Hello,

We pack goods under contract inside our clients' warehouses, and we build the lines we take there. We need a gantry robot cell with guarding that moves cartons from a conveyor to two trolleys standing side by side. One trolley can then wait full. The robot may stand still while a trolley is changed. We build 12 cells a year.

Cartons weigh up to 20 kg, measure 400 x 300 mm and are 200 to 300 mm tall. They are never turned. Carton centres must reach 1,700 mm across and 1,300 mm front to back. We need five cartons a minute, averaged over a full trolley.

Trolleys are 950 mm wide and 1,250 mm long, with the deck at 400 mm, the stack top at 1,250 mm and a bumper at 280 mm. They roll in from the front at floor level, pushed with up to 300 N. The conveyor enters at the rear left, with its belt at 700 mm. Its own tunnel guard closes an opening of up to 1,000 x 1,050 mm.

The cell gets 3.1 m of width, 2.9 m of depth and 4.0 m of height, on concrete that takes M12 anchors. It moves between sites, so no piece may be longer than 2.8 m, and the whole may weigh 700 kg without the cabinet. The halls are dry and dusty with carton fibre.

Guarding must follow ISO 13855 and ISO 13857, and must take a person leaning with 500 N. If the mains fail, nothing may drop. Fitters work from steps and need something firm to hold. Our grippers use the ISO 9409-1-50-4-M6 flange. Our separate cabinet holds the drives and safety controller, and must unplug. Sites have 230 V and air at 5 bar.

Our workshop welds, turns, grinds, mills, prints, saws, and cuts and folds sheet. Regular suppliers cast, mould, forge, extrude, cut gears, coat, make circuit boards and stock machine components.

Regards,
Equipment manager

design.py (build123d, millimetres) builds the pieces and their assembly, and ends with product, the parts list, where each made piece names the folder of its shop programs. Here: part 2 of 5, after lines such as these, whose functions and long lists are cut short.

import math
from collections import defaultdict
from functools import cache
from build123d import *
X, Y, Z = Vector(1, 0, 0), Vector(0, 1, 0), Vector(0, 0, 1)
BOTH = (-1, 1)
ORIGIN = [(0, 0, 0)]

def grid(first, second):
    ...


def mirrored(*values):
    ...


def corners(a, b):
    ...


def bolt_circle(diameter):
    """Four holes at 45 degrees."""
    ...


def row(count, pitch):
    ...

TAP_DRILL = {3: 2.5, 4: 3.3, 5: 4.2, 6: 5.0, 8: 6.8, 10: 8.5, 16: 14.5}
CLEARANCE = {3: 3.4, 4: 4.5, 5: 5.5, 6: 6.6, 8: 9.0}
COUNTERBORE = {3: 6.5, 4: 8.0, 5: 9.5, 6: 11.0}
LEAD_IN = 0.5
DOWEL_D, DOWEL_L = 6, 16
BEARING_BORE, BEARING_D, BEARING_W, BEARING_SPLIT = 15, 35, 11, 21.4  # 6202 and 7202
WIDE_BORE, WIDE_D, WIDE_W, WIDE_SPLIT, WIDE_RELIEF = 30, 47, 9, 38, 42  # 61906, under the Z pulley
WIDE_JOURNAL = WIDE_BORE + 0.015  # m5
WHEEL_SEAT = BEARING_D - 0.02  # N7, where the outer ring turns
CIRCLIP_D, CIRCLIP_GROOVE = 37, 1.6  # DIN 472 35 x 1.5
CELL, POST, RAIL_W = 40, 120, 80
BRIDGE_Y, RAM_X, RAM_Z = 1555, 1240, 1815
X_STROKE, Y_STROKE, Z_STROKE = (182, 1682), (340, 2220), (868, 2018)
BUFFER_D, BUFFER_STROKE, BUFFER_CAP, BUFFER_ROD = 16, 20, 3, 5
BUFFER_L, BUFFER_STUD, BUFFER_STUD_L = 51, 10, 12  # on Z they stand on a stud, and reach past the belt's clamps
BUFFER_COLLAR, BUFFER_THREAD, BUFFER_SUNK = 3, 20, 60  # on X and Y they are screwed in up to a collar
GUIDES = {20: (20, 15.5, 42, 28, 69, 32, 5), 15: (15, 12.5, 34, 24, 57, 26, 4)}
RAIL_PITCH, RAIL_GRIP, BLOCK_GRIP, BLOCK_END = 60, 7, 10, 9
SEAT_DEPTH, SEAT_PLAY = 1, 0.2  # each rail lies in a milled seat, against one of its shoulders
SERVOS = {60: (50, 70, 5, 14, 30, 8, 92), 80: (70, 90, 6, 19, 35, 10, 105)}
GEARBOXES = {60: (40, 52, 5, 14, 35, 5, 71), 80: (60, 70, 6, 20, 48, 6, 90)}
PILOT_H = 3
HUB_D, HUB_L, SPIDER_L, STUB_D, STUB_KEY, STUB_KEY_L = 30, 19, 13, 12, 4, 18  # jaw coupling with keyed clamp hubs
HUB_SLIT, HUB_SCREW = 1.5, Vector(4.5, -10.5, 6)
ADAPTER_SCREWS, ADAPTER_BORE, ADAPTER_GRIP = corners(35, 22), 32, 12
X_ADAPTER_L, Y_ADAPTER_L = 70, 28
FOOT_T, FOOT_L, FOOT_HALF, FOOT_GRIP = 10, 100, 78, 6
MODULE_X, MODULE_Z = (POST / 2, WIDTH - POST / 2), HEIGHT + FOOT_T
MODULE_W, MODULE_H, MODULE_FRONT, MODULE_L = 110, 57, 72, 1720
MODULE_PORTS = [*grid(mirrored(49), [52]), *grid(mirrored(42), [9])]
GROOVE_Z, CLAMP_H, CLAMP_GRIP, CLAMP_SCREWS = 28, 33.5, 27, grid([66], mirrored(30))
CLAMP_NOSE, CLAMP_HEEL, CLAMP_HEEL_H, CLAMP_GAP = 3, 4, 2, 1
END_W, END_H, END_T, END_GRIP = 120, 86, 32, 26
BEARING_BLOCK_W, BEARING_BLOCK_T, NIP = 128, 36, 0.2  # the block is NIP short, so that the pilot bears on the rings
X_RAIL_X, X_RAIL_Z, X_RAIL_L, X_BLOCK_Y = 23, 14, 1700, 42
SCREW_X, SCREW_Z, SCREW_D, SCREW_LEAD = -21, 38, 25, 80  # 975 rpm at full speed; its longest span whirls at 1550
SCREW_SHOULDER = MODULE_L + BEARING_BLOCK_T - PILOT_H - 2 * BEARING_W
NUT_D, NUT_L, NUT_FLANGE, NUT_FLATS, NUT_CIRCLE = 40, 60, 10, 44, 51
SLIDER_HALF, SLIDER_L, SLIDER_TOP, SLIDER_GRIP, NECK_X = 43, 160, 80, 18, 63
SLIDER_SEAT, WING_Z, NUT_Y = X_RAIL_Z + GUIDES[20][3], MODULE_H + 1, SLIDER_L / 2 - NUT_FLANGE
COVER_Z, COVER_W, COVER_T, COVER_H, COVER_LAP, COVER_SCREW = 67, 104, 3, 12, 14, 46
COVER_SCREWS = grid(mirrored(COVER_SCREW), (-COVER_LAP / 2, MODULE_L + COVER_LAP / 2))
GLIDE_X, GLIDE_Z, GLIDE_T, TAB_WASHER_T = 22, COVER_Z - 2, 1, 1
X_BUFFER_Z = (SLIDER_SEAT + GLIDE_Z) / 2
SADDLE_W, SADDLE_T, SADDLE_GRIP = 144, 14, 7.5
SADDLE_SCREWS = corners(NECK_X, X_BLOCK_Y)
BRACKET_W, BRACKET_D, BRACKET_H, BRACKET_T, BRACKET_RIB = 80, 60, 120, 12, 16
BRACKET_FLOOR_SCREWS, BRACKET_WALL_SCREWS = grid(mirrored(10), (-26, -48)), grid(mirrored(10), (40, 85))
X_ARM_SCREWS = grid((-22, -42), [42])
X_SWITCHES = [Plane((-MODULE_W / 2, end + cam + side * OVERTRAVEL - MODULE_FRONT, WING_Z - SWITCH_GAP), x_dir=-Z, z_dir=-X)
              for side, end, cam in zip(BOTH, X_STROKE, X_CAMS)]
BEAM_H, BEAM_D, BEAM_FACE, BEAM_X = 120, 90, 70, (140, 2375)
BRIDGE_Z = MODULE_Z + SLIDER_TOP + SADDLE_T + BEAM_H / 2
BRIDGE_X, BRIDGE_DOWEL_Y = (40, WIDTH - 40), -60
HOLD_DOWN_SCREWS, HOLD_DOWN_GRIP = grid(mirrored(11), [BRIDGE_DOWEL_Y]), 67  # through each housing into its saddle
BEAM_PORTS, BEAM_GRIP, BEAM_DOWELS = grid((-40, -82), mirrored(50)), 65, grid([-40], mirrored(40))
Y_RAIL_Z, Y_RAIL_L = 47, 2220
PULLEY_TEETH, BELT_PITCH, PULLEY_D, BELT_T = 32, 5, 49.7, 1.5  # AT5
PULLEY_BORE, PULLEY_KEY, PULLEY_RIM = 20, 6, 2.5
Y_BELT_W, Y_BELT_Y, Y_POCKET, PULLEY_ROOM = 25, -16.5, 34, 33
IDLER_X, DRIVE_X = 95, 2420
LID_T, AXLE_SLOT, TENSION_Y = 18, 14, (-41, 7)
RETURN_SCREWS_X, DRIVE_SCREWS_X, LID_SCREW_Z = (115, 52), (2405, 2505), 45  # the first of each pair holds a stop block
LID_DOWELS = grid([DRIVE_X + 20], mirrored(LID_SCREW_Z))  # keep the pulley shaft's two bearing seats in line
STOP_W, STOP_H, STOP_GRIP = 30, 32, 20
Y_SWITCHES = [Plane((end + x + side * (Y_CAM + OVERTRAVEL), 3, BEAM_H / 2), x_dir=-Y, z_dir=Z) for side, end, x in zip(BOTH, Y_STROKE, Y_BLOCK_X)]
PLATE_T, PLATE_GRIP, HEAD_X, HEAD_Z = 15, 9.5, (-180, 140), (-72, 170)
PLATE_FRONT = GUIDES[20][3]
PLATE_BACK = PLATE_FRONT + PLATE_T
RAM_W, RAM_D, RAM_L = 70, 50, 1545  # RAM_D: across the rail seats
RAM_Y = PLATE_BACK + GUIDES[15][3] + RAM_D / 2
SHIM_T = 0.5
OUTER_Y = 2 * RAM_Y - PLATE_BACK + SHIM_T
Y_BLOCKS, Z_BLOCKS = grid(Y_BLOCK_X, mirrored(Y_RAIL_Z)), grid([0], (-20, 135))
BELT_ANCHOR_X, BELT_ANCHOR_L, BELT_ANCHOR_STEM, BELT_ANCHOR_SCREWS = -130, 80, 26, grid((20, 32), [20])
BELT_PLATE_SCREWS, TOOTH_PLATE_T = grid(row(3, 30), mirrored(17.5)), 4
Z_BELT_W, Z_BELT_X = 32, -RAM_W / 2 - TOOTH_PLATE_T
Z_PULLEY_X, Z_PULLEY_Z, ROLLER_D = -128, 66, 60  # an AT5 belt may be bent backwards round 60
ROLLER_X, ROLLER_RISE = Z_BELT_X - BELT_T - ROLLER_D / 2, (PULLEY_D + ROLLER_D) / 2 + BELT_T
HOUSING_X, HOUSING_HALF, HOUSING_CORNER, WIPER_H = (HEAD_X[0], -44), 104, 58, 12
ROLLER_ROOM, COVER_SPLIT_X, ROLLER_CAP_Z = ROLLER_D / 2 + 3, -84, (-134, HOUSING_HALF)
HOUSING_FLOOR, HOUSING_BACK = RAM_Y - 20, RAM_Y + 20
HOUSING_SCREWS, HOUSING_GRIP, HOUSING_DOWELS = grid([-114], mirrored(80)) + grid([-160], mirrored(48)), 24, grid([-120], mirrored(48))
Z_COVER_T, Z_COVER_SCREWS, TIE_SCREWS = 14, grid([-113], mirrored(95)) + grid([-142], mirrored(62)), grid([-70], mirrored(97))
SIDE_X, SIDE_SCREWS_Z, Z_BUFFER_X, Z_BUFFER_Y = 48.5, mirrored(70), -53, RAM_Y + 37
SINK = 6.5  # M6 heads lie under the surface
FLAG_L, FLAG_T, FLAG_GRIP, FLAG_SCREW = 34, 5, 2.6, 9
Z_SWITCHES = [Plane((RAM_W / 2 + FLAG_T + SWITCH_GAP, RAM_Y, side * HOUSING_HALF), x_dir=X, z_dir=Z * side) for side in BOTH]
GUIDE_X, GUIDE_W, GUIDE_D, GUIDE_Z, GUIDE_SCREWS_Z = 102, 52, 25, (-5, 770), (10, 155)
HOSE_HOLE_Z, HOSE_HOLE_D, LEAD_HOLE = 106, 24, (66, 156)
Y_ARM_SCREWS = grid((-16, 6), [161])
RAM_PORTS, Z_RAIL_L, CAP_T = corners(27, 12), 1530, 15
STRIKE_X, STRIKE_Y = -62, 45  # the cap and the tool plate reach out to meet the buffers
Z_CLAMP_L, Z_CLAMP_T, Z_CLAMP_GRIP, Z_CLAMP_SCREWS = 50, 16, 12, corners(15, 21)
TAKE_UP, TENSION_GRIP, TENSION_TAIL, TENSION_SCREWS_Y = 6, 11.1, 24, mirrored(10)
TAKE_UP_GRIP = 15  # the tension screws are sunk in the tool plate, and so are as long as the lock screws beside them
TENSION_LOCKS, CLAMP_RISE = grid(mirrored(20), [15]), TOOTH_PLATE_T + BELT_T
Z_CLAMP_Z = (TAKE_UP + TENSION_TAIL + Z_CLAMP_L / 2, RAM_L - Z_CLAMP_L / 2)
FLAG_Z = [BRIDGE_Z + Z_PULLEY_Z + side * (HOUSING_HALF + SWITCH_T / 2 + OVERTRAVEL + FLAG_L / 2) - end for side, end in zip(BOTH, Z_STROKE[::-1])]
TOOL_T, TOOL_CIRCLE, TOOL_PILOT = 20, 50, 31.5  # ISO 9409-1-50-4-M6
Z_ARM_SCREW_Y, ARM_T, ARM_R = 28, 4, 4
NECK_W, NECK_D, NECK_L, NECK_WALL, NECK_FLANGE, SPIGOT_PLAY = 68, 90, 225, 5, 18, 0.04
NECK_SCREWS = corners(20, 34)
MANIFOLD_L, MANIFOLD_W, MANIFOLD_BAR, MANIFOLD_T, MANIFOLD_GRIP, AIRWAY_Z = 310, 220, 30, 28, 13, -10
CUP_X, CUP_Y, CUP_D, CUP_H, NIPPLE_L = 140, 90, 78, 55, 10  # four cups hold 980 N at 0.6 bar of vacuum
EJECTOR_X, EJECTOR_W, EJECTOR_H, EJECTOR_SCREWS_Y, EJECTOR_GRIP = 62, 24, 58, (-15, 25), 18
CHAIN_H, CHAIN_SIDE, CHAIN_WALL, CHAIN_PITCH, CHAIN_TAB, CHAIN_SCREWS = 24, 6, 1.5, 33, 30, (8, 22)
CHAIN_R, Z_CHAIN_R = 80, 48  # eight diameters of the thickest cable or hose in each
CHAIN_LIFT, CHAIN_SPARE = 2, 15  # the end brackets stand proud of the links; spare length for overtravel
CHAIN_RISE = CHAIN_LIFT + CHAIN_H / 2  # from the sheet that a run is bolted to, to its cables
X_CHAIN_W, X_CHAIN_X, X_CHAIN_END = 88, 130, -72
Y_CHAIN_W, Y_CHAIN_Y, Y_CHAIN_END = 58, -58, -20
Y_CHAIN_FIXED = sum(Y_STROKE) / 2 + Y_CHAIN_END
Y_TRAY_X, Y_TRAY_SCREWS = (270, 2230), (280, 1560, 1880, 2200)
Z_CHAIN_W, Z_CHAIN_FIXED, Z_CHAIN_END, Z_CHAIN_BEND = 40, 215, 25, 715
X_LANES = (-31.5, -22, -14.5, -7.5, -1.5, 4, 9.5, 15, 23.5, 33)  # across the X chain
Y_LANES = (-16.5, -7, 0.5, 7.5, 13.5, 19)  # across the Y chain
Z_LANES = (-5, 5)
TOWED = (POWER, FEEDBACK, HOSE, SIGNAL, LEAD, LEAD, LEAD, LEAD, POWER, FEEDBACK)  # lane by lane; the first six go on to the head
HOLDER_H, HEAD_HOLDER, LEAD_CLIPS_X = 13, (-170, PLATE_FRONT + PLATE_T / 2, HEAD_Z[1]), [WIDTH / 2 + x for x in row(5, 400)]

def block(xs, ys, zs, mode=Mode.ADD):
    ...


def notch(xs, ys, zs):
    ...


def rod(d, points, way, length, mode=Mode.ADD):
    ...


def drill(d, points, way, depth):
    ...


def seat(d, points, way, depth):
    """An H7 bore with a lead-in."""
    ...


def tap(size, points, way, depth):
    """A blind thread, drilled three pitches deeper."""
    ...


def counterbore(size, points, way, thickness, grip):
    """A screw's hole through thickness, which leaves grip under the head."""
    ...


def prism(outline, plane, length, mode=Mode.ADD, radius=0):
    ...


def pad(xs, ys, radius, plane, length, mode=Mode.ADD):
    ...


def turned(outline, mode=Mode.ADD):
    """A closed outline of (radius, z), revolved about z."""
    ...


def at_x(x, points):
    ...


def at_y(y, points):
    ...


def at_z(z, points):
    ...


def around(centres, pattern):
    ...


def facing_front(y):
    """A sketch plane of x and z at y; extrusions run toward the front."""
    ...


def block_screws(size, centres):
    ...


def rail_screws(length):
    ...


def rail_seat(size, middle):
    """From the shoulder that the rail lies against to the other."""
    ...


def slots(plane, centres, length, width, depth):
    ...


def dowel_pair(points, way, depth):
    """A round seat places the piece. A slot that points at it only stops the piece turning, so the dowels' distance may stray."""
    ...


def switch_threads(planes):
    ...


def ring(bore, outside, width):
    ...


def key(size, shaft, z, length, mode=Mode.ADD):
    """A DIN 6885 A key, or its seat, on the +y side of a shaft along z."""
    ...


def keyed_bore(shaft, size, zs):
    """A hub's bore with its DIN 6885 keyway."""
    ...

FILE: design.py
def gearbox_case(size):
    """Ring gear housing and motor adapter. The output leaves along +z."""
    pilot, circle, screw, shaft, _, _, long = GEARBOXES[size]
    motor_pilot, motor_circle = SERVOS[size][:2]
    with BuildPart() as case:
        rod(size, ORIGIN, -Z, long - 24)
        pad(mirrored(size / 2 + 0.5), mirrored(size / 2 + 0.5), 3, Plane.XY.offset(-long), 24)
        rod(pilot, ORIGIN, Z, PILOT_H)
        drill(shaft + 0.1, [(0, 0, PILOT_H)], -Z, long)
        drill(0.7 * size, [(0, 0, -16)], -Z, long)
        seat(motor_pilot, [(0, 0, -long)], Z, PILOT_H + 0.5)
        drill(screw, at_z(0, bolt_circle(circle)), -Z, 11)
        drill(screw, at_z(-long, bolt_circle(motor_circle)), Z, 14)
        drill(8, [(0, size, 13 - long)], -Y, size)  # key hole for the clamp hub
    return case.part


def gearbox_output(size):
    """Planet carrier and keyed shaft."""
    _, _, _, shaft, out, key_size, _ = GEARBOXES[size]
    with BuildPart() as carrier:
        rod(0.7 * size - 1, [(0, 0, -16.1)], -Z, 18)
        rod(shaft, [(0, 0, out)], -Z, out + 17)
        chamfer(carrier.edges().group_by(Axis.Z)[-1], LEAD_IN)
        key(key_size, shaft, out - 12, 22)
        drill(13, [(0, 0, -20)], -Z, 15)
    return carrier.part


def gearbox_sun(size):
    """Sun gear on the hub that clamps the motor's shaft."""
    shaft, out = SERVOS[size][3:5]
    long = GEARBOXES[size][6]
    with BuildPart() as sun:
        rod(shaft + 14, [(0, 0, 6 - long)], Z, out - 3)
        rod(12, [(0, 0, -20.5)], -Z, long - out - 22)
        drill(shaft, [(0, 0, -long)], Z, out)
    return sun.part


def make_x_gearbox_case():
    return gearbox_case(60)


def make_x_gearbox_carrier():
    return gearbox_output(60)


def make_x_gearbox_sun():
    return gearbox_sun(60)


def make_y_gearbox_case():
    return gearbox_case(60)


def make_y_gearbox_carrier():
    return gearbox_output(60)


def make_y_gearbox_sun():
    return gearbox_sun(60)


def make_z_gearbox_case():
    return gearbox_case(80)


def make_z_gearbox_carrier():
    return gearbox_output(80)


def make_z_gearbox_sun():
    return gearbox_sun(80)


def sectors(angles, radii, z, length):
    """45 degree jaws about z."""
    for angle in angles:
        with BuildSketch(Plane.XZ.rotated((0, 0, angle - 22.5))) as section:
            with Locations((radii[0], z)):
                Rectangle(radii[1] - radii[0], length, align=(Align.MIN, Align.MIN))
        revolve(section.sketch, Axis.Z, 45)


def coupling_hub(shaft, key_size, jaws):
    with BuildPart() as hub:
        rod(HUB_D, ORIGIN, Z, HUB_L)
        sectors(jaws, (10, HUB_D / 2), HUB_L, SPIDER_L - 1)
        keyed_bore(shaft, key_size, (0, HUB_L))
        notch(mirrored(HUB_SLIT / 2), (-HUB_D, 0), (0, 2 * HUB_SCREW.Z))
        notch(mirrored(HUB_D), (-HUB_D, 0), (2 * HUB_SCREW.Z, 2 * HUB_SCREW.Z + 1))  # frees the clamp from the jaws
        drill(6, [HUB_SCREW], X, HUB_D)
        drill(CLEARANCE[3], [HUB_SCREW], -X, HUB_SCREW.X)
        drill(3, [HUB_SCREW], -X, HUB_D)
    return hub.part


def make_driving_hub():
    return coupling_hub(GEARBOXES[60][3], GEARBOXES[60][5], (0, 180))


def make_driven_hub():
    return coupling_hub(STUB_D, STUB_KEY, (90, 270))


def make_spider():
    with BuildPart() as spider:
        rod(20, ORIGIN, Z, SPIDER_L)
        sectors((45, 135, 225, 315), (9, HUB_D / 2), 0, SPIDER_L)
        drill(15, ORIGIN, Z, SPIDER_L)
    return spider.part


def pulley_body(belt):
    """32 teeth AT5 between two flanges, about its middle plane."""
    half, r = belt / 2 + PULLEY_RIM, PULLEY_D / 2
    with BuildSketch() as teeth:
        Circle(r)
        with PolarLocations(r, PULLEY_TEETH, 180 / PULLEY_TEETH):
            Polygon((-1.2, -1.3), (0.2, -1.9), (0.2, 1.9), (-1.2, 1.3), align=None, mode=Mode.SUBTRACT)
    extrude(teeth.sketch, half, both=True)
    for side in BOTH:
        rod(PULLEY_D + 6, [(0, 0, side * half)], Z * -side, 1.5)


def make_y_pulley():
    with BuildPart() as pulley:
        pulley_body(Y_BELT_W)
        keyed_bore(PULLEY_BORE, PULLEY_KEY, mirrored(Y_BELT_W))
    return pulley.part


def make_z_pulley():
    """Runs on its own two hubs, so that the gearbox's shaft gives torque and bears none of the belt's pull."""
    shoulder = HOUSING_BACK - RAM_Y
    with BuildPart() as pulley:
        pulley_body(Z_BELT_W)
        Cylinder(WIDE_BORE / 2 + 2, 2 * shoulder)
        Cylinder(WIDE_JOURNAL / 2, 2 * (shoulder + WIDE_W))
        chamfer(pulley.edges().group_by(Axis.Z)[0] + pulley.edges().group_by(Axis.Z)[-1], LEAD_IN)
        keyed_bore(PULLEY_BORE, PULLEY_KEY, mirrored(shoulder + WIDE_W))
    return pulley.part


def make_idler_pulley():
    with BuildPart() as pulley:
        pulley_body(Y_BELT_W)
        seat(WHEEL_SEAT, [(0, 0, Y_BELT_W / 2 + PULLEY_RIM)], -Z, Y_BELT_W / 2 + PULLEY_RIM + BEARING_W)
        drill(30, ORIGIN, -Z, Y_BELT_W)
        drill(CIRCLIP_D, [(0, 0, BEARING_W)], Z, CIRCLIP_GROOVE)
    return pulley.part


def tooth_plate(length, width, belt, screws, hole=CLEARANCE[4]):
    """AT5 clamp plate, teeth up."""
    with BuildPart() as plate:
        block(mirrored(length / 2), mirrored(width / 2), (0, TOOTH_PLATE_T))
        with Locations(*at_z(TOOTH_PLATE_T, grid(row(length // BELT_PITCH - 1, BELT_PITCH), [0]))):
            Box(3, belt + 1, 2.4, mode=Mode.SUBTRACT)
        drill(hole, at_z(0, screws), Z, TOOTH_PLATE_T)
    return plate.part


def make_y_tooth_plate():
    return tooth_plate(BELT_ANCHOR_L, 45, Y_BELT_W, BELT_PLATE_SCREWS)


def make_z_tooth_plate():
    return tooth_plate(Z_CLAMP_L, RAM_D, Z_BELT_W, Z_CLAMP_SCREWS)


def make_tension_plate():
    return tooth_plate(Z_CLAMP_L, RAM_D, Z_BELT_W, Z_CLAMP_SCREWS, 4)


# ---------------------------------------------------------------- X modules

def foot_plate(reach):
    block((-FOOT_HALF, reach), mirrored(FOOT_L / 2), (-FOOT_T, 0))
    counterbore(6, at_z(0, grid(mirrored(CELL), [0])), -Z, FOOT_T, FOOT_GRIP)
    drill(6, at_z(0, corners(*CLAMP_SCREWS[0])), -Z, FOOT_T)


def make_module_foot():
    with BuildPart() as foot:
        foot_plate(FOOT_HALF)
    return foot.part


def make_tray_foot():
    """The right module's feet reach out under the chain tray."""
    with BuildPart() as foot:
        foot_plate(X_CHAIN_X + X_CHAIN_W / 2)
        drill(4, [(X_CHAIN_X, 0, 0)], -Z, FOOT_T)
    return foot.part


def make_module_clamp():
    """A toe clamp: it stands on its heel only, so that the screws pull its nose down into the module's side groove."""
    with BuildPart() as clamp:
        block((MODULE_W / 2 - CLAMP_NOSE, FOOT_HALF), mirrored(FOOT_L / 2), (0, CLAMP_H))
        notch((0, MODULE_W / 2 + CLAMP_GAP), mirrored(FOOT_L / 2), (0, GROOVE_Z))
        notch((0, FOOT_HALF - CLAMP_HEEL), mirrored(FOOT_L / 2), (0, CLAMP_HEEL_H))
        counterbore(6, at_z(CLAMP_H, CLAMP_SCREWS), -Z, CLAMP_H, CLAMP_GRIP)
    return clamp.part


def module_extrusion():
    floor = X_RAIL_Z + SEAT_DEPTH
    room = [(-44, MODULE_H), (-44, 43), (-48, 39), (-48, X_RAIL_Z), (-37, X_RAIL_Z), (-35, 8),
            (4, 8), (8, floor), (48, floor), (48, 43), (44, 47), (44, MODULE_H)]
    with BuildPart() as bar:
        with BuildSketch(facing_front(MODULE_L)):
            RectangleRounded(MODULE_W, MODULE_H, 2, align=(Align.CENTER, Align.MIN))
            Polygon(*room, align=None, mode=Mode.SUBTRACT)
            with Locations(*grid(mirrored(MODULE_W / 2), [GROOVE_Z + 3])):
                Rectangle(2 * (CLAMP_NOSE + CLAMP_GAP), 6, mode=Mode.SUBTRACT)
            with Locations(*MODULE_PORTS):
                Circle(TAP_DRILL[5] / 2, mode=Mode.SUBTRACT)
        extrude(amount=MODULE_L)
    return bar.part


def make_module_body():
    with BuildPart() as body:
        add(module_extrusion())
        notch(rail_seat(20, X_RAIL_X), (0, MODULE_L), (X_RAIL_Z, X_RAIL_Z + SEAT_DEPTH))
        drill(5, at_y(0, MODULE_PORTS), Y, 18)
        drill(5, at_y(MODULE_L, MODULE_PORTS), -Y, 18)
        drill(5, [(X_RAIL_X, MODULE_L / 2 + y, 0) for y in rail_screws(X_RAIL_L)], Z, X_RAIL_Z)
        switch_threads(X_SWITCHES)
    return body.part


def module_end(width, thickness, way):
    """What both ends share. The body's end face is y = 0, and way points away from it."""
    block(mirrored(width / 2), (0, way * thickness), (0, END_H))
    pad(mirrored(COVER_W / 2 + 4), mirrored(COVER_LAP + 1), 5.5, Plane.XY.offset(COVER_Z), END_H, Mode.SUBTRACT)
    tap(4, at_z(COVER_Z, grid(mirrored(COVER_SCREW), [way * COVER_LAP / 2])), -Z, 8.2)
    counterbore(5, at_y(way * thickness, MODULE_PORTS), Y * -way, thickness, END_GRIP)


def make_end_plate():
    """Holds the screw's floating bearing."""
    with BuildPart() as plate:
        module_end(END_W, END_T, -1)
        seat(BEARING_D, [(SCREW_X, 0, SCREW_Z)], -Y, BEARING_W + 1.5)
        tap(5, at_y(-END_T, grid(mirrored(40), [23])), Y, 10)
        tap(4, at_y(-END_T, grid(mirrored(19), [23])), Y, 8)
    return plate.part


def make_bearing_block():
    """Holds the screw's angular contact pair, back to back: the lock nut preloads it, and the coupling housing's pilot clamps the outer rings."""
    face = BEARING_BLOCK_T - NIP
    with BuildPart() as end:
        module_end(BEARING_BLOCK_W, face, 1)
        seat(BEARING_D, [(SCREW_X, face, SCREW_Z)], -Y, 2 * BEARING_W + PILOT_H - NIP)
        drill(30, [(SCREW_X, 0, SCREW_Z)], Y, BEARING_BLOCK_T)
        tap(5, at_y(face, around([(SCREW_X, SCREW_Z)], ADAPTER_SCREWS)), -Y, 12)
    return end.part


def adapter(length):
    """Carries a size 60 gearbox at z = 0 and encloses the coupling."""
    pilot, circle = GEARBOXES[60][:2]
    with BuildPart() as housing:
        pad(mirrored(41), mirrored(32), 4, Plane.XY, length)
        rod(BEARING_D - SPIGOT_PLAY, [(0, 0, length)], Z, PILOT_H)
        drill(ADAPTER_BORE, ORIGIN, Z, length + PILOT_H)
        seat(pilot, ORIGIN, Z, PILOT_H + 0.5)
        counterbore(5, at_z(length, bolt_circle(circle)), -Z, length, ADAPTER_GRIP)
        drill(CLEARANCE[5], at_z(0, ADAPTER_SCREWS), Z, length)
    return housing.part


def make_coupling_housing():
    return adapter(X_ADAPTER_L)


def make_ball_screw():
    """25 x 80 screw with machined ends; z = 0 is the front shoulder."""
    end = MODULE_L + BEARING_BLOCK_T + X_ADAPTER_L - GEARBOXES[60][4] - SPIDER_L
    with BuildPart() as screw:
        rod(SCREW_D, [(0, 0, 2)], Z, SCREW_SHOULDER - 4)
        rod(COLLAR_D, ORIGIN, Z, SCREW_SHOULDER)
        rod(BEARING_BORE, [(0, 0, -BEARING_W)], Z, end - HUB_L + BEARING_W)
        rod(STUB_D, ORIGIN, Z, end + 3)
        chamfer(screw.edges().group_by(Axis.Z)[0] + screw.edges().group_by(Axis.Z)[-1], LEAD_IN)
        key(STUB_KEY, STUB_D, end - HUB_L / 2, STUB_KEY_L)
        notch((-BEARING_BORE / 2, -STUB_D / 2 - 0.1), mirrored(2), (SCREW_SHOULDER + 2 * BEARING_W - 1, end - HUB_L))  # for the tab washer
    return screw.part


def make_ball_nut():
    with BuildPart() as nut:
        pad(mirrored(NUT_FLATS / 2), mirrored(NUT_FLATS / 2), 3, Plane.XY, NUT_FLANGE)
        rod(5, [(NUT_FLATS / 2 - 6, NUT_FLATS / 2, NUT_FLANGE / 2)], Y, 4)  # grease nipple; a nozzle reaches it through the side slot
        rod(NUT_D - SPIGOT_PLAY, ORIGIN, -Z, NUT_L)
        drill(SCREW_D + 0.1, [(0, 0, -NUT_L)], Z, NUT_L + NUT_FLANGE)
        drill(CLEARANCE[4], at_z(0, bolt_circle(NUT_CIRCLE)), Z, NUT_FLANGE)
    return nut.part


def make_lock_nut():
    """KM2, M15 x 1."""
    with BuildPart() as nut:
        turned([(7.5, 0), (10.5, 0), (12.5, 1.2), (12.5, 5), (7.5, 5)])
        with PolarLocations(12.5, 4):
            Box(3, 4, 12, mode=Mode.SUBTRACT)
    return nut.part


def make_tab_washer():
    """MB2: its inner tab lies in the screw's slot, and one outer tab is bent into the nut. The unused tabs are left off"""
    with BuildPart() as washer:
        rod(21, ORIGIN, Z, TAB_WASHER_T)
        drill(BEARING_BORE + 0.2, ORIGIN, Z, TAB_WASHER_T)
        block((-9, -STUB_D / 2 - 0.2), mirrored(1.9), (0, TAB_WASHER_T))
        block((9, 12.2), mirrored(1.9), (0.4, TAB_WASHER_T))
        block((11.2, 12.2), mirrored(1.9), (0.4, 4.5))
    return washer.part


def make_glide_strip():
    """Keeps the cover off the slider if something leans on it."""
    with BuildPart() as glide:
        block(mirrored(6), mirrored(NUT_Y), (0, GLIDE_T))
        chamfer(glide.edges().filter_by(Axis.X).group_by(Axis.Z)[-1], 0.8)
    return glide.part


def make_slider():
    """Sits on the two blocks and holds the ball nut and two buffers. Its wings pass out under the cover and rise to the saddle."""
    ends, nut_side = mirrored(SLIDER_L / 2), SCREW_X + NUT_FLATS / 2 + 0.5
    with BuildPart() as slider:
        block(mirrored(SLIDER_HALF), ends, (X_RAIL_Z + 1, WING_Z))
        block(mirrored(SADDLE_W / 2), ends, (WING_Z, SLIDER_TOP))
        notch((nut_side, SLIDER_HALF), ends, (0, SLIDER_SEAT))
        notch(mirrored(COVER_W / 2 + 2), ends, (GLIDE_Z, SLIDER_TOP))
        notch((-SADDLE_W, nut_side + 2), (NUT_Y, ends[1]), (0, SLIDER_TOP))
        drill(SCREW_D + 3, [(SCREW_X, ends[0], SCREW_Z)], Y, SLIDER_L)
        seat(NUT_D, [(SCREW_X, NUT_Y, SCREW_Z)], -Y, NUT_L + 1)
        tap(4, at_y(NUT_Y, around([(SCREW_X, SCREW_Z)], bolt_circle(NUT_CIRCLE))), -Y, 12)
        for side, end in zip(BOTH, ends):
            drill(TAP_DRILL[BUFFER_D], [(X_RAIL_X, end, X_BUFFER_Z)], Y * -side, BUFFER_SUNK + 2)
            drill(BUFFER_D, [(X_RAIL_X, end, X_BUFFER_Z)], Y * -side, BUFFER_THREAD + 4)
        counterbore(5, at_z(GLIDE_Z, block_screws(20, grid([X_RAIL_X], mirrored(X_BLOCK_Y)))), -Z, GLIDE_Z - SLIDER_SEAT, SLIDER_GRIP)
        tap(6, at_z(SLIDER_TOP, SADDLE_SCREWS), -Z, 15)
        seat(DOWEL_D, at_z(SLIDER_TOP, grid(mirrored(NECK_X), [0])), -Z, DOWEL_L / 2 + 2)
    return slider.part


def make_saddle():
    with BuildPart() as saddle:
        block(mirrored(SADDLE_W / 2), mirrored(SLIDER_L / 2), (0, SADDLE_T))
        chamfer(saddle.edges().filter_by(Axis.Z), 2)
        counterbore(6, at_z(SADDLE_T, SADDLE_SCREWS), -Z, SADDLE_T, SADDLE_GRIP)
        drill(6, at_z(0, around([(0, BEAM_FACE - BEAM_D)], BRACKET_FLOOR_SCREWS)), Z, SADDLE_T)
        drill(6, at_z(0, around([(0, BEAM_FACE)], HOLD_DOWN_SCREWS)), Z, SADDLE_T)
        dowel_pair(at_z(0, grid(mirrored(NECK_X), [0])), Z, SADDLE_T)
        seat(DOWEL_D, [(0, BEAM_FACE + BRIDGE_DOWEL_Y, SADDLE_T)], -Z, DOWEL_L / 2 + 2)
    return saddle.part


def make_bridge_bracket():
    """Ribbed angle in front of the bridge. y = 0 is the bridge's front face."""
    side = [(0, 0), (0, BRACKET_H), (20 - BRACKET_D, BRACKET_H), (-BRACKET_D, BRACKET_H - 35), (-BRACKET_D, 0)]
    with BuildPart() as bracket:
        prism(side, Plane.YZ.offset(-BRACKET_W / 2), BRACKET_W)
        pad(mirrored(BRACKET_W / 2 - BRACKET_RIB), (BRACKET_T, 2 * BRACKET_H), 8.5, facing_front(-BRACKET_T), BRACKET_D, Mode.SUBTRACT)
        drill(CLEARANCE[6], at_z(0, BRACKET_FLOOR_SCREWS), Z, BRACKET_T)
        drill(CLEARANCE[6], at_y(0, BRACKET_WALL_SCREWS), -Y, BRACKET_T)
        tap(5, at_x(BRACKET_W / 2, X_ARM_SCREWS), -X, 10)
    return bracket.part


def make_cover_strip():
    """A hollow extrusion that roofs the module from wall to wall, and sags half a millimetre. Its crown is"""
    outside = [(COVER_W / 2, 0), (COVER_W / 2, COVER_T), (40, COVER_T), (33, COVER_H)]
    inside = [(38, 2), (32, COVER_H - 2)]
    with BuildPart() as cover:
        for half, mode in ((outside, Mode.ADD), (inside, Mode.SUBTRACT)):
            prism([*half, *[(-x, z) for x, z in half[::-1]]], facing_front(MODULE_L + COVER_LAP), MODULE_L + 2 * COVER_LAP, mode, 0.8)
        drill(CLEARANCE[4], at_z(0, COVER_SCREWS), Z, COVER_T)
    return cover.part


# ---------------------------------------------------------------- bridge

def bridge_extrusion():
    """Closed box with two rail seats, and the belt's channel between them."""
    room = [(-46, 56), (-76, 56), (-76, 44), (-86, 44)]
    with BuildPart() as beam:
        with BuildSketch(Plane.YZ.offset(BEAM_X[0])):
            with Locations((SEAT_DEPTH, 0)):
                RectangleRounded(BEAM_D + SEAT_DEPTH, BEAM_H, 1, align=(Align.MAX, Align.CENTER))
            RectangleRounded(84, 68, 2, mode=Mode.SUBTRACT)
            Polygon(*room, *[(y, -z) for y, z in room[::-1]], align=None, mode=Mode.SUBTRACT)
            with Locations(*grid([-22], mirrored(Y_RAIL_Z))):
                RectangleRounded(24, 18, 2, mode=Mode.SUBTRACT)
            with Locations(*BEAM_PORTS):
                Circle(TAP_DRILL[6] / 2, mode=Mode.SUBTRACT)
            with Locations(*grid([-BEAM_D], mirrored(20))):
                Rectangle(3, 5, mode=Mode.SUBTRACT)
        extrude(amount=BEAM_X[1] - BEAM_X[0])
    return beam.part


def make_bridge_beam():
    """Two dowels in each end take the ram's tilting moment into the housings."""
    middle = sum(BEAM_X) / 2
    with BuildPart() as beam:
        add(bridge_extrusion())
        for z in mirrored(Y_RAIL_Z):
            notch(BEAM_X, (0, SEAT_DEPTH), rail_seat(20, z))
        for x, inward in zip(BEAM_X, (X, -X)):
            drill(6, at_x(x, BEAM_PORTS), inward, 18)
            seat(DOWEL_D, at_x(x, BEAM_DOWELS), inward, DOWEL_L / 2 + 2)
        drill(5, at_y(0, grid([middle + x for x in rail_screws(Y_RAIL_L)], mirrored(Y_RAIL_Z))), -Y, 10)
        drill(4, at_z(BEAM_H / 2, grid([*Y_TRAY_SCREWS, *(Y_CHAIN_FIXED + x for x in CHAIN_SCREWS)], [Y_CHAIN_Y])), -Z, 4)
        switch_threads(Y_SWITCHES)
    return beam.part


def pulley_housing(end, pocket, lid_screws):
    """What both ends of the bridge share; end is 0 on the left and 1 on the right."""
    outer, inner, saddle = BRIDGE_X[end], BEAM_X[end], MODULE_X[end]
    block((outer, inner), (-BEAM_D, 0), mirrored(BEAM_H / 2))
    pad(pocket, mirrored(PULLEY_ROOM), 12, facing_front(0), Y_POCKET, Mode.SUBTRACT)
    counterbore(6, at_x(outer, BEAM_PORTS), -X if end else X, abs(inner - outer), BEAM_GRIP)
    counterbore(6, at_z(BEAM_H / 2, around([(saddle, 0)], HOLD_DOWN_SCREWS)), -Z, BEAM_H, HOLD_DOWN_GRIP)
    tap(6, at_y(0, grid(lid_screws, mirrored(LID_SCREW_Z))), -Y, 15)
    tap(6, at_y(-BEAM_D, around([(saddle, -BEAM_H / 2)], BRACKET_WALL_SCREWS)), Y, 15)
    dowel_pair(at_x(inner, BEAM_DOWELS), X if end else -X, DOWEL_L / 2 + 2)


def axle_slot(y, depth):
    """The idler's axle slides 5 either way, drawn by the tension screws."""
    slots(facing_front(y), [(IDLER_X, 0)], 10, BEARING_BORE + 0.2, depth)


def make_return_housing():
    with BuildPart() as housing:
        pulley_housing(0, (IDLER_X - 36, BEAM_X[0] + 20), RETURN_SCREWS_X)
        seat(DOWEL_D, [(MODULE_X[0], BRIDGE_DOWEL_Y, -BEAM_H / 2)], Z, DOWEL_L / 2 + 2)
        axle_slot(-Y_POCKET, AXLE_SLOT)
        drill(CLEARANCE[5], [(BRIDGE_X[0], TENSION_Y[0], 0)], X, IDLER_X - BRIDGE_X[0])
    return housing.part


def make_drive_housing():
    with BuildPart() as housing:
        pulley_housing(1, (BEAM_X[1] - 20, DRIVE_X + PULLEY_ROOM), DRIVE_SCREWS_X)
        slots(Plane.XY.offset(-BEAM_H / 2), [(MODULE_X[1], BRIDGE_DOWEL_Y)], 4, DOWEL_D + 0.04, DOWEL_L / 2 + 2)  # this end finds its own place on its dowel
        seat(BEARING_D, [(DRIVE_X, -Y_POCKET, 0)], -Y, BEARING_W)
        seat(DOWEL_D, at_y(0, LID_DOWELS), -Y, DOWEL_L / 2 + 2)
        drill(ADAPTER_BORE, [(DRIVE_X, 0, 0)], -Y, BEAM_D)
        seat(BEARING_D, [(DRIVE_X, -BEAM_D, 0)], Y, PILOT_H + 0.5)
        tap(5, [(DRIVE_X + x, -BEAM_D, z) for z, x in ADAPTER_SCREWS], Y, 14)
    return housing.part


def make_gear_plate():
    return adapter(Y_ADAPTER_L)


def housing_lid(end, screws):
    block((BRIDGE_X[end], BEAM_X[end]), (0, LID_T), mirrored(BEAM_H / 2))
    drill(CLEARANCE[6], at_y(0, grid(screws, mirrored(LID_SCREW_Z))), Y, LID_T)


def make_return_lid():
    with BuildPart() as lid:
        housing_lid(0, RETURN_SCREWS_X)
        axle_slot(AXLE_SLOT, AXLE_SLOT)
        drill(CLEARANCE[5], [(BRIDGE_X[0], TENSION_Y[1], 0)], X, IDLER_X - BRIDGE_X[0])
    return lid.part


def make_drive_lid():
    with BuildPart() as lid:
        housing_lid(1, DRIVE_SCREWS_X)
        seat(BEARING_D, [(DRIVE_X, 0, 0)], Y, BEARING_W + 0.1)
        drill(30, [(DRIVE_X, 0, 0)], Y, BEARING_W + 2)
        dowel_pair(at_y(0, LID_DOWELS), Y, DOWEL_L / 2 + 2)
    return lid.part


def make_stop_block():
    with BuildPart() as stop:
        block(mirrored(STOP_W / 2), (LID_T, LID_T + STOP_H), mirrored(LID_SCREW_Z + 10))
        counterbore(6, at_y(LID_T + STOP_H, grid([0], mirrored(LID_SCREW_Z))), -Y, STOP_H, STOP_GRIP)
        drill(BUFFER_D, [(-STOP_W / 2, PLATE_FRONT + PLATE_T / 2, 0)], X, STOP_W)
    return stop.part


def stepped(start, *steps):
    """The outline of a shaft from z = start through (diameter, end) steps, with a lead-in at each end."""
    line, z = [], start
    for d, end in steps:
        line += [(d / 2, z), (d / 2, end)]
        z = end
    (first, _), (last, _) = line[0], line[-1]
    return [(0, start), (first - LEAD_IN, start), (first, start + LEAD_IN), *line[1:-1], (last, z - LEAD_IN), (last - LEAD_IN, z), (0, z)]


STUB_KEY_Y = GEARBOXES[60][4] + SPIDER_L + HUB_L / 2 - BEAM_D - Y_ADAPTER_L
JOURNAL, AXLE_PILOT, COLLAR_D = BEARING_BORE + 0.01, BEARING_BORE - SPIGOT_PLAY, 20  # k5, where the inner ring turns
AXLE_JOURNAL = BEARING_BORE - 0.01  # g6, where it stands still
PULLEY_SEAT, AXLE_SEAT = PULLEY_BORE + 0.045, BEARING_BORE + 0.04  # s6 and u6, pressed into H7
SPACER_BORE, IDLER_SPACER_L, ROLLER_SPACER_L = BEARING_BORE + 0.25, -Y_BELT_Y - BEARING_W - 0.1, HOUSING_BACK - RAM_Y - BEARING_W - 0.1
PULLEY_SHAFT = stepped(STUB_KEY_Y - HUB_L / 2 - 3, (STUB_D, STUB_KEY_Y + HUB_L / 2), (JOURNAL, -Y_POCKET), (PULLEY_SEAT, 0), (JOURNAL, BEARING_W))
IDLER_AXLE = stepped(1 - Y_POCKET - AXLE_SLOT, (BEARING_BORE, -Y_POCKET), (COLLAR_D, Y_BELT_Y - BEARING_W), (AXLE_JOURNAL, AXLE_SLOT - 1))
ROLLER_AXLE = stepped(HOUSING_FLOOR - 12, (AXLE_SEAT, HOUSING_FLOOR), (COLLAR_D, RAM_Y - BEARING_W),
                      (AXLE_JOURNAL, RAM_Y + BEARING_W), (AXLE_PILOT, HOUSING_BACK + 10))


def make_pulley_shaft():
    with BuildPart() as shaft:
        turned(PULLEY_SHAFT)
        key(PULLEY_KEY, PULLEY_BORE, Y_BELT_Y, 20, Mode.SUBTRACT)
        key(STUB_KEY, STUB_D, STUB_KEY_Y, STUB_KEY_L, Mode.SUBTRACT)
    return shaft.part


def make_pulley_key():
    with BuildPart() as part:
        key(PULLEY_KEY, PULLEY_BORE, 0, 20)
    return part.part


def make_coupling_key():
    with BuildPart() as part:
        key(STUB_KEY, STUB_D, 0, STUB_KEY_L)
    return part.part


def make_idler_axle():
    with BuildPart() as axle:
        turned(IDLER_AXLE)
        drill(5, at_x(-COLLAR_D / 2, grid([0], TENSION_Y)), X, COLLAR_D)
    return axle.part


def make_idler_spacer():
    return ring(SPACER_BORE, COLLAR_D, IDLER_SPACER_L)


def make_y_belt():
    """Open belt whose ends meet under the head's clamp. Its back alone is drawn, as a closed loop without teeth"""
    with BuildPart() as belt:
        with BuildSketch(Plane.XZ):
            SlotCenterToCenter(DRIVE_X - IDLER_X, PULLEY_D + 2 * BELT_T)
            SlotCenterToCenter(DRIVE_X - IDLER_X, PULLEY_D, mode=Mode.SUBTRACT)
        extrude(amount=Y_BELT_W / 2, both=True)
    return belt.part


# ---------------------------------------------------------------- head

def at_pulley(points):
    """Points of the Z drive, whose z counts from the pulley, on the head."""
    return around([(0, Z_PULLEY_Z)], points)


def make_head_plate():
    with BuildPart() as plate:
        block(HEAD_X, (PLATE_FRONT, PLATE_BACK), HEAD_Z)
        counterbore(5, at_y(PLATE_BACK, block_screws(20, Y_BLOCKS) + [(BELT_ANCHOR_X - x, -z) for x, z in BELT_ANCHOR_SCREWS]), -Y, PLATE_T, PLATE_GRIP)
        counterbore(4, at_y(PLATE_FRONT, block_screws(15, Z_BLOCKS)), Y, PLATE_T, BLOCK_GRIP)
        counterbore(6, at_y(PLATE_FRONT, at_pulley(grid([SIDE_X], SIDE_SCREWS_Z))), Y, PLATE_T, PLATE_T - SINK)
        drill(6, at_y(PLATE_BACK, at_pulley(HOUSING_SCREWS) + grid([GUIDE_X], GUIDE_SCREWS_Z)), -Y, PLATE_T)
        seat(DOWEL_D, at_y(PLATE_BACK, at_pulley(HOUSING_DOWELS)), -Y, DOWEL_L / 2 + 2)
        drill(HOSE_HOLE_D, [(GUIDE_X, PLATE_BACK, HOSE_HOLE_Z)], -Y, PLATE_T)
        drill(14, at_y(PLATE_BACK, [LEAD_HOLE]), -Y, PLATE_T)
        drill(5, at_y(PLATE_BACK, Y_ARM_SCREWS), -Y, PLATE_T)
        tap(6, [HEAD_HOLDER], -Z, 14)
    return plate.part

def make_belt_anchor():
    """Grips the belt's lower run, z down. Its two screws lie free below the Z housing, so the belt is changed with the head in place."""
    ends, tip = mirrored(BELT_ANCHOR_L / 2), Y_BELT_Y - 22.5
    with BuildPart() as anchor_block:
        block(ends, (tip, PLATE_FRONT), (8, PULLEY_ROOM))
        notch(ends, (tip, 8), (8, PULLEY_D / 2 + BELT_T))
        pad((-BELT_ANCHOR_L, ends[1] - BELT_ANCHOR_STEM), (5.5, PLATE_BACK), 9, Plane.XY, PULLEY_ROOM, Mode.SUBTRACT)  # clears the guide block
        drill(4, at_z(PULLEY_ROOM, around([(0, Y_BELT_Y)], BELT_PLATE_SCREWS)), -Z, 8)
        tap(5, at_y(PLATE_FRONT, BELT_ANCHOR_SCREWS), -Y, 12)
    return anchor_block.part


def housing_block(right, ys):
    """The left corners are cut off, so that a driver reaches the Y belt's anchor."""
    left, corner = HOUSING_X[0], HOUSING_CORNER
    half = [(right, HOUSING_HALF), (left + corner, HOUSING_HALF), (left, HOUSING_HALF - corner)]
    prism([*half, *[(x, -z) for x, z in half[::-1]]], facing_front(ys[1]), ys[1] - ys[0])


def make_z_housing():
    """Holds the omega loop: two rollers next to the ram, the pulley behind them."""
    top, left = round(ROLLER_RISE + ROLLER_ROOM), ROLLER_X - ROLLER_ROOM
    half = [(HOUSING_X[1] + 20, top), (left, top), (left, PULLEY_ROOM), (Z_PULLEY_X - PULLEY_ROOM, PULLEY_ROOM)]
    with BuildPart() as housing:
        housing_block(HOUSING_X[1], (PLATE_BACK, HOUSING_BACK))
        prism([*half, *[(x, -z) for x, z in half[::-1]]], facing_front(HOUSING_BACK), HOUSING_BACK - HOUSING_FLOOR, Mode.SUBTRACT, 12)
        seat(BEARING_BORE, at_y(HOUSING_FLOOR, grid([ROLLER_X], mirrored(ROLLER_RISE))), -Y, HOUSING_FLOOR - PLATE_BACK)
        seat(WIDE_D, [(Z_PULLEY_X, HOUSING_FLOOR, 0)], -Y, WIDE_W + 0.1)
        drill(WIDE_RELIEF, [(Z_PULLEY_X, HOUSING_FLOOR, 0)], -Y, WIDE_W + 2)
        counterbore(6, at_y(HOUSING_BACK, HOUSING_SCREWS), -Y, HOUSING_BACK - PLATE_BACK, HOUSING_GRIP)
        tap(6, at_y(HOUSING_BACK, Z_COVER_SCREWS + TIE_SCREWS), -Y, 15)
        dowel_pair(at_y(PLATE_BACK, HOUSING_DOWELS), Y, DOWEL_L / 2 + 2)
        seat(DOWEL_D, at_y(HOUSING_BACK, HOUSING_DOWELS), -Y, DOWEL_L / 2 + 2)
    return housing.part


def make_belt_wiper():
    """Self-adhesive felt on the housing's lips wipes the belt's back and edges; the side of the teeth is open."""
    with BuildPart() as wiper:
        block((HOUSING_X[1], -RAM_W / 2 - 1), mirrored(Z_BELT_W / 2 + 4), mirrored(WIPER_H / 2))
        notch((Z_BELT_X - BELT_T, 0), mirrored(Z_BELT_W / 2), mirrored(WIPER_H))
    return wiper.part


def make_z_cover():
    """Carries the gearbox and the pulley's outer bearing. It comes off by itself to change the belt, with the ram resting on its buffer."""
    pilot, circle = GEARBOXES[80][:2]
    face = HOUSING_BACK + Z_COVER_T
    with BuildPart() as cover:
        housing_block(COVER_SPLIT_X - 0.5, (HOUSING_BACK, face))
        drill(WIDE_RELIEF, [(Z_PULLEY_X, face, 0)], -Y, Z_COVER_T)
        seat(pilot, [(Z_PULLEY_X, face, 0)], -Y, PILOT_H + 0.5)
        seat(WIDE_D, [(Z_PULLEY_X, HOUSING_BACK, 0)], Y, WIDE_W)
        counterbore(6, at_y(HOUSING_BACK, around([(Z_PULLEY_X, 0)], bolt_circle(circle))), Y, Z_COVER_T, Z_COVER_T - SINK)
        dowel_pair(at_y(HOUSING_BACK, HOUSING_DOWELS), Y, Z_COVER_T)
        drill(CLEARANCE[6], at_y(HOUSING_BACK, Z_COVER_SCREWS), Y, Z_COVER_T)
    return cover.part


def make_roller_cap():
    """Holds the outer ends of the roller axles and the two Z buffers, and spaces the outer plate."""
    with BuildPart() as cap:
        block((COVER_SPLIT_X, HOUSING_X[1]), (HOUSING_BACK, OUTER_Y), ROLLER_CAP_Z)
        notch(HOUSING_X, (HOUSING_BACK, Z_BUFFER_Y - BUFFER_D / 2), (ROLLER_CAP_Z[0], -HOUSING_HALF))  # the tension block passes here
        seat(BEARING_BORE, at_y(HOUSING_BACK, grid([ROLLER_X], mirrored(ROLLER_RISE))), Y, OUTER_Y - HOUSING_BACK)
        drill(CLEARANCE[6], at_y(HOUSING_BACK, TIE_SCREWS), Y, OUTER_Y - HOUSING_BACK)
        for side, z in zip(BOTH, ROLLER_CAP_Z):
            tap(BUFFER_STUD, [(Z_BUFFER_X, Z_BUFFER_Y, z)], Z * -side, BUFFER_STUD_L + 3)
    return cap.part


def make_block_shim():
    """Between each rear Z block and the outer plate. The gap is measured, and the shim cut from stock that fills it within 0.02."""
    with BuildPart() as shim:
        pad(mirrored(GUIDES[15][2] / 2), mirrored(GUIDES[15][4] / 2 - BLOCK_END), 1, Plane.XY, SHIM_T)
        drill(CLEARANCE[4], at_z(0, block_screws(15, [(0, 0)])), Z, SHIM_T)
    return shim.part


def make_side_plate():
    with BuildPart() as plate:
        block((SIDE_X - PLATE_T / 2, SIDE_X + PLATE_T / 2), (PLATE_BACK, OUTER_Y), mirrored(HOUSING_HALF))
        tap(6, at_y(PLATE_BACK, grid([SIDE_X], SIDE_SCREWS_Z)), Y, 15)
        tap(6, at_y(OUTER_Y, grid([SIDE_X], SIDE_SCREWS_Z)), -Y, 15)
        switch_threads(Z_SWITCHES)
    return plate.part


def make_outer_plate():
    back = OUTER_Y + PLATE_T
    with BuildPart() as plate:
        block((-82, SIDE_X + PLATE_T / 2), (OUTER_Y, back), (-55, HEAD_Z[1]))
        counterbore(4, at_y(back, block_screws(15, Z_BLOCKS)), -Y, PLATE_T, BLOCK_GRIP - SHIM_T)
        counterbore(6, at_y(back, at_pulley(TIE_SCREWS + grid([SIDE_X], SIDE_SCREWS_Z))), -Y, PLATE_T, PLATE_T - SINK)
    return plate.part


ROLLER_HALF, ROLLER_LIP_D = Z_BELT_W / 2 + PULLEY_RIM, 25


def make_roller():
    with BuildPart() as roller:
        rod(ROLLER_D, [(0, 0, -ROLLER_HALF)], Z, 2 * ROLLER_HALF)
        chamfer(roller.edges().filter_by(GeomType.CIRCLE), LEAD_IN)
        seat(WHEEL_SEAT, [(0, 0, ROLLER_HALF)], -Z, ROLLER_HALF + BEARING_W)
        drill(ROLLER_LIP_D, ORIGIN, -Z, ROLLER_HALF)
        drill(CIRCLIP_D, [(0, 0, BEARING_W)], Z, CIRCLIP_GROOVE)
    return roller.part


def make_roller_axle():
    with BuildPart() as axle:
        turned(ROLLER_AXLE)
    return axle.part


def make_roller_spacer():
    return ring(SPACER_BORE, COLLAR_D, ROLLER_SPACER_L)


# ---------------------------------------------------------------- ram and gripper

def ram_extrusion():
    room = [(31, 6.5), (21.5, 6.5), (21.5, 16), (-21.5, 16), (-21.5, 6.5), (-31, 6.5)]
    with BuildPart() as ram:
        with BuildSketch():
            RectangleRounded(RAM_W, RAM_D + 2 * SEAT_DEPTH, 1)
            Polygon(*room, *[(x, -y) for x, y in room[::-1]], align=None, mode=Mode.SUBTRACT)
            with Locations(*RAM_PORTS):
                Circle(TAP_DRILL[6] / 2, mode=Mode.SUBTRACT)
        extrude(amount=RAM_L)
    return ram.part


def make_ram():
    with BuildPart() as ram:
        add(ram_extrusion())
        for side in BOTH:
            notch(rail_seat(15, 0), (side * RAM_D / 2, side * RAM_D), (0, RAM_L))
        tap(5, at_x(-RAM_W / 2, TENSION_LOCKS), X, 10)
        drill(6, at_z(0, RAM_PORTS), Z, 16)
        drill(6, at_z(RAM_L, RAM_PORTS), -Z, 16)
        drill(4, [(0, -RAM_D / 2, RAM_L / 2 + z) for z in rail_screws(Z_RAIL_L)], Y, RAM_D)
        tap(4, [(-RAM_W / 2, y, z) for z, y in around([(Z_CLAMP_Z[1], 0)], Z_CLAMP_SCREWS)], X, 9)
        drill(4, at_x(RAM_W / 2, around(grid([0], FLAG_Z), grid([0], mirrored(FLAG_SCREW)))), -X, 4)
    return ram.part


def make_z_belt():
    """Clamped at both ends of the ram; z counts from the pulley. Its back alone is drawn, without teeth"""
    ends = [RAM_Z - BRIDGE_Z - Z_PULLEY_Z + z for z in (TAKE_UP + TENSION_TAIL, RAM_L)]
    with BuildPart() as belt:
        with BuildSketch(Plane.XZ):
            with BuildLine():
                for back in (0, BELT_T):
                    x, r = Z_BELT_X - back, PULLEY_D / 2 + back
                    ThreePointArc((Z_PULLEY_X, -r), (Z_PULLEY_X - r, 0), (Z_PULLEY_X, r))
                    for side, end in zip(BOTH, ends):
                        Line((Z_PULLEY_X, side * r), (ROLLER_X, side * r))
                        TangentArc((ROLLER_X, side * r), (x, side * ROLLER_RISE), tangent=(1, 0))
                        Line((x, side * ROLLER_RISE), (x, end))
                for end in ends:
                    Line((Z_BELT_X, end), (Z_BELT_X - BELT_T, end))
            make_face()
        extrude(amount=Z_BELT_W / 2, both=True)
    return belt.part


def clamp_block(grip):
    block(mirrored(Z_CLAMP_L / 2), mirrored(RAM_D / 2 + 2), (0, Z_CLAMP_T))
    counterbore(4, at_z(Z_CLAMP_T, Z_CLAMP_SCREWS), -Z, Z_CLAMP_T, grip)


def make_belt_clamp():
    with BuildPart() as clamp:
        clamp_block(Z_CLAMP_GRIP)
    return clamp.part


def make_tension_block():
    """Grips the belt's lower end. Two screws in the belt's own plane draw it toward the tool plate, and two more lock its slotted tail to the ram."""
    end = Z_CLAMP_L / 2 + TENSION_TAIL
    with BuildPart() as clamp:
        clamp_block(TENSION_GRIP)
        block((Z_CLAMP_L / 2, end), mirrored(RAM_D / 2 + 2), (-CLAMP_RISE, Z_CLAMP_T))
        tap(5, at_x(end, grid(TENSION_SCREWS_Y, [-BELT_T / 2])), -X, 17)
        slots(Plane.XY.offset(-CLAMP_RISE), [(Z_CLAMP_Z[0] - z - TAKE_UP / 2, y) for y, z in TENSION_LOCKS], TAKE_UP, CLEARANCE[5], CLAMP_RISE + Z_CLAMP_T)
    return clamp.part


def make_ram_cap():
    """Overhangs the rails' ends and the belt's clamp, and lands on the upper buffer."""
    side, front = RAM_W / 2 + 2, -42
    with BuildPart() as cap:
        prism([(-side, front), (side, front), (side, STRIKE_Y), (STRIKE_X, STRIKE_Y), (STRIKE_X, -RAM_D / 2)], Plane.XY, CAP_T, radius=3)
        counterbore(6, at_z(CAP_T, RAM_PORTS), -Z, CAP_T, CAP_T - SINK)
    return cap.part


def make_switch_flag():
    with BuildPart() as flag:
        pad(mirrored(FLAG_L / 2), mirrored(12), 2, Plane.XY, FLAG_T)
        counterbore(4, at_z(FLAG_T, grid(mirrored(FLAG_SCREW), [0])), -Z, FLAG_T, FLAG_GRIP)
    return flag.part


TENSION_SCREWS = grid([Z_BELT_X - BELT_T / 2], TENSION_SCREWS_Y)


def make_tool_plate():
    """Its underside is a tool flange to ISO 9409-1-50-4-M6."""
    with BuildPart() as plate:
        block((STRIKE_X, RAM_W / 2), mirrored(STRIKE_Y), (-TOOL_T, 0))
        counterbore(5, at_z(-TOOL_T, TENSION_SCREWS), Z, TOOL_T, TAKE_UP_GRIP)
        counterbore(6, at_z(-TOOL_T, RAM_PORTS), Z, TOOL_T, TOOL_T - SINK)
        seat(TOOL_PILOT, [(0, 0, -TOOL_T)], Z, 6)
        drill(6, at_z(0, bolt_circle(TOOL_CIRCLE)), -Z, TOOL_T)
        seat(DOWEL_D, [(0, TOOL_CIRCLE / 2, -TOOL_T)], Z, DOWEL_L / 2 + 2)
        tap(5, at_x(RAM_W / 2, grid(mirrored(Z_ARM_SCREW_Y), [-TOOL_T / 2])), -X, 11)
    return plate.part


def make_gripper_neck():
    """An H section between two flanges, each with a spigot and a dowel, so that the gripper fits one way only."""
    with BuildPart() as neck:
        block(mirrored(NECK_W / 2), mirrored(NECK_D / 2), (0, NECK_L))
        rod(TOOL_PILOT - SPIGOT_PLAY, [(0, 0, -PILOT_H)], Z, NECK_L + 2 * PILOT_H)
        for x in (NECK_WALL / 2, -NECK_W / 2):
            pad(mirrored(NECK_D / 2 - NECK_WALL), (NECK_FLANGE, NECK_L - NECK_FLANGE), 9, Plane.YZ.offset(x), (NECK_W - NECK_WALL) / 2, Mode.SUBTRACT)
        drill(CLEARANCE[6], at_z(NECK_L, bolt_circle(TOOL_CIRCLE)), -Z, NECK_FLANGE)
        drill(COUNTERBORE[6], at_z(0, bolt_circle(TOOL_CIRCLE)), Z, NECK_FLANGE)  # for the driver
        tap(6, at_z(0, NECK_SCREWS), Z, 14)
        seat(DOWEL_D, [(0, TOOL_CIRCLE / 2, NECK_L)], -Z, DOWEL_L / 2 + 2)
        seat(DOWEL_D, [(0, -TOOL_CIRCLE / 2, 0)], Z, DOWEL_L / 2 + 2)
    return neck.part


AIRWAYS = [*[(at_x(side * MANIFOLD_L / 2, [(0, AIRWAY_Z)]), X * side) for side in BOTH],
           *[(at_y(side * MANIFOLD_W / 2, grid(mirrored(CUP_X), [AIRWAY_Z])), Y * side) for side in BOTH]]


def make_manifold():
    """Three cross drillings, each from both ends, join the ejector's port to the four cups. Plugs and nipples are set in thread sealant."""
    with BuildPart() as manifold:
        ends, sides, bar = MANIFOLD_L / 2, MANIFOLD_W / 2, MANIFOLD_BAR
        half = [(ends, sides), (ends - bar, sides), (ends - bar, bar / 2), (EJECTOR_X + 16, bar / 2), (EJECTOR_X + 16, NECK_D / 2),
                (-NECK_W / 2, NECK_D / 2), (-NECK_W / 2, bar / 2), (bar - ends, bar / 2), (bar - ends, sides), (-ends, sides)]
        prism([*half, *[(x, -y) for x, y in half[::-1]]], Plane.XY, -MANIFOLD_T, radius=6)  # an H, wider under neck and ejector
        seat(TOOL_PILOT, ORIGIN, -Z, PILOT_H + 0.5)
        seat(DOWEL_D, [(0, -TOOL_CIRCLE / 2, 0)], -Z, DOWEL_L / 2 + 2)
        counterbore(6, at_z(-MANIFOLD_T, NECK_SCREWS), Z, MANIFOLD_T, MANIFOLD_GRIP)
        for mouths, outward in AIRWAYS:
            drill(TAP_DRILL[10], mouths, -outward, mouths[0].dot(outward))
            drill(10, mouths, -outward, 13)
        drill(TAP_DRILL[10], at_z(-MANIFOLD_T, corners(CUP_X, CUP_Y)), Z, MANIFOLD_T + AIRWAY_Z)
        drill(10, at_z(-MANIFOLD_T, corners(CUP_X, CUP_Y)), Z, NIPPLE_L + 3)
        drill(5.5, [(EJECTOR_X, 0, 0)], -Z, -AIRWAY_Z)
        tap(4, at_z(0, grid([EJECTOR_X], EJECTOR_SCREWS_Y)), -Z, 9)
    return manifold.part


def make_suction_cup():
    """Bellows cup on an M10 nipple."""
    r = CUP_D / 2
    bellows = [(r - 13, -14), (r - 4, -22), (r - 13, -30), (r - 4, -38), (r - 13, -46), (r, -CUP_H)]
    with BuildPart() as cup:
        turned([(2.5, NIPPLE_L), (5, NIPPLE_L), (5, 0), (10, 0), (10, -8), (r - 13, -8), *bellows, *[(a - 3, z) for a, z in bellows[::-1]], (2.5, -14)])
    return cup.part


def make_ejector():
    """Suction and blow-off valves, venturi, silencer and vacuum switch in one block, sealed on the manifold by its own gasket."""
    with BuildPart() as ejector:
        pad(mirrored(EJECTOR_W / 2), (-25, 70), 2, Plane.XY, EJECTOR_H)
        rod(16, [(0, -25, 42)], -Y, 20)
        drill(5.5, ORIGIN, Z, 20)
        counterbore(4, at_z(EJECTOR_H, grid([0], EJECTOR_SCREWS_Y)), -Z, EJECTOR_H, EJECTOR_GRIP)
    return ejector.part


# ---------------------------------------------------------------- cable ways

def chain_band(radius, runs, inset):
    """The chain's side view, inset from both faces. The bend's centre is the origin, and the fixed and the moving run lie toward -x."""
    outer, inner = radius + CHAIN_H / 2 - inset, radius - CHAIN_H / 2 + inset
    with BuildSketch() as band:
        Circle(outer)
        Circle(inner, mode=Mode.SUBTRACT)
        Rectangle(outer, 2 * outer, align=(Align.MAX, Align.CENTER), mode=Mode.SUBTRACT)
        for side, run in zip(BOTH, runs):
            with Locations((0, side * radius)):
                Rectangle(run, outer - inner, align=(Align.MAX, Align.CENTER))
    return band.sketch


def energy_chain(width, radius, runs, lanes, kinds):
    """Inner and outer link plates and cross bars; each end bracket has a comb that grips the cables. The links' pivots are left out"""
    inside = width / 2 - CHAIN_WALL
    links = round(math.pi * radius / CHAIN_PITCH)
    windows = [Rot(Z=angle - 90) * Pos(0, radius) for angle in row(links, 180 / links)]
    with BuildPart() as chain:
        extrude(chain_band(radius, runs, 0), width / 2, both=True)
        extrude(chain_band(radius, runs, CHAIN_WALL), inside, both=True, mode=Mode.SUBTRACT)
        for side, run in zip(BOTH, runs):
            face = side * (radius + CHAIN_RISE)
            windows += [Pos(-(k + 0.5) * CHAIN_PITCH, side * radius) for k in range(int(run // CHAIN_PITCH))]
            block((-run - CHAIN_TAB, -run), (face, face - side * CHAIN_WALL), mirrored(width / 2))
            block((-run, CHAIN_WALL - run), (face, face - side * (CHAIN_LIFT + CHAIN_WALL)), mirrored(width / 2))
            block((-run - CHAIN_TAB, CHAIN_WALL - run - CHAIN_TAB), (face, face - side * CHAIN_H), mirrored(width / 2))
            for lane, (d, _) in zip(lanes, kinds):
                drill(d, [(-run - CHAIN_TAB, side * radius, lane)], X, CHAIN_WALL)
            drill(CLEARANCE[4], [(-run - x, face, 0) for x in CHAIN_SCREWS], Y * -side, CHAIN_WALL)
        with Locations(*windows):
            Box(CHAIN_PITCH / 2, CHAIN_H + 6, 2 * inside, mode=Mode.SUBTRACT)
        for side in BOTH:
            extrude(Pos(Z=side * (width / 2 - CHAIN_SIDE)) * chain_band(radius, runs, 0), CHAIN_WALL, dir=Z * side)
    return chain.part


def chain_runs(stroke, place):
    """The fixed and the moving run of a chain that is fixed at mid stroke."""
    quarter, past = (stroke[1] - stroke[0]) / 4 + CHAIN_SPARE, (place - sum(stroke) / 2) / 2
    return quarter - past, quarter + past


X_RUNS, Y_RUNS = chain_runs(X_STROKE, BRIDGE_Y), chain_runs(Y_STROKE, RAM_X)
Z_RUNS = (Z_CHAIN_BEND - Z_CHAIN_FIXED, BRIDGE_Z + Z_CHAIN_BEND - RAM_Z - Z_CHAIN_END)


def make_x_chain():
    return energy_chain(X_CHAIN_W, CHAIN_R, X_RUNS, [-lane for lane in X_LANES], TOWED)


def make_y_chain():
    return energy_chain(Y_CHAIN_W, CHAIN_R, Y_RUNS, Y_LANES, TOWED)


def make_z_chain():
    return energy_chain(Z_CHAIN_W, Z_CHAIN_R, Z_RUNS, [-lane for lane in Z_LANES], TOWED[2:])
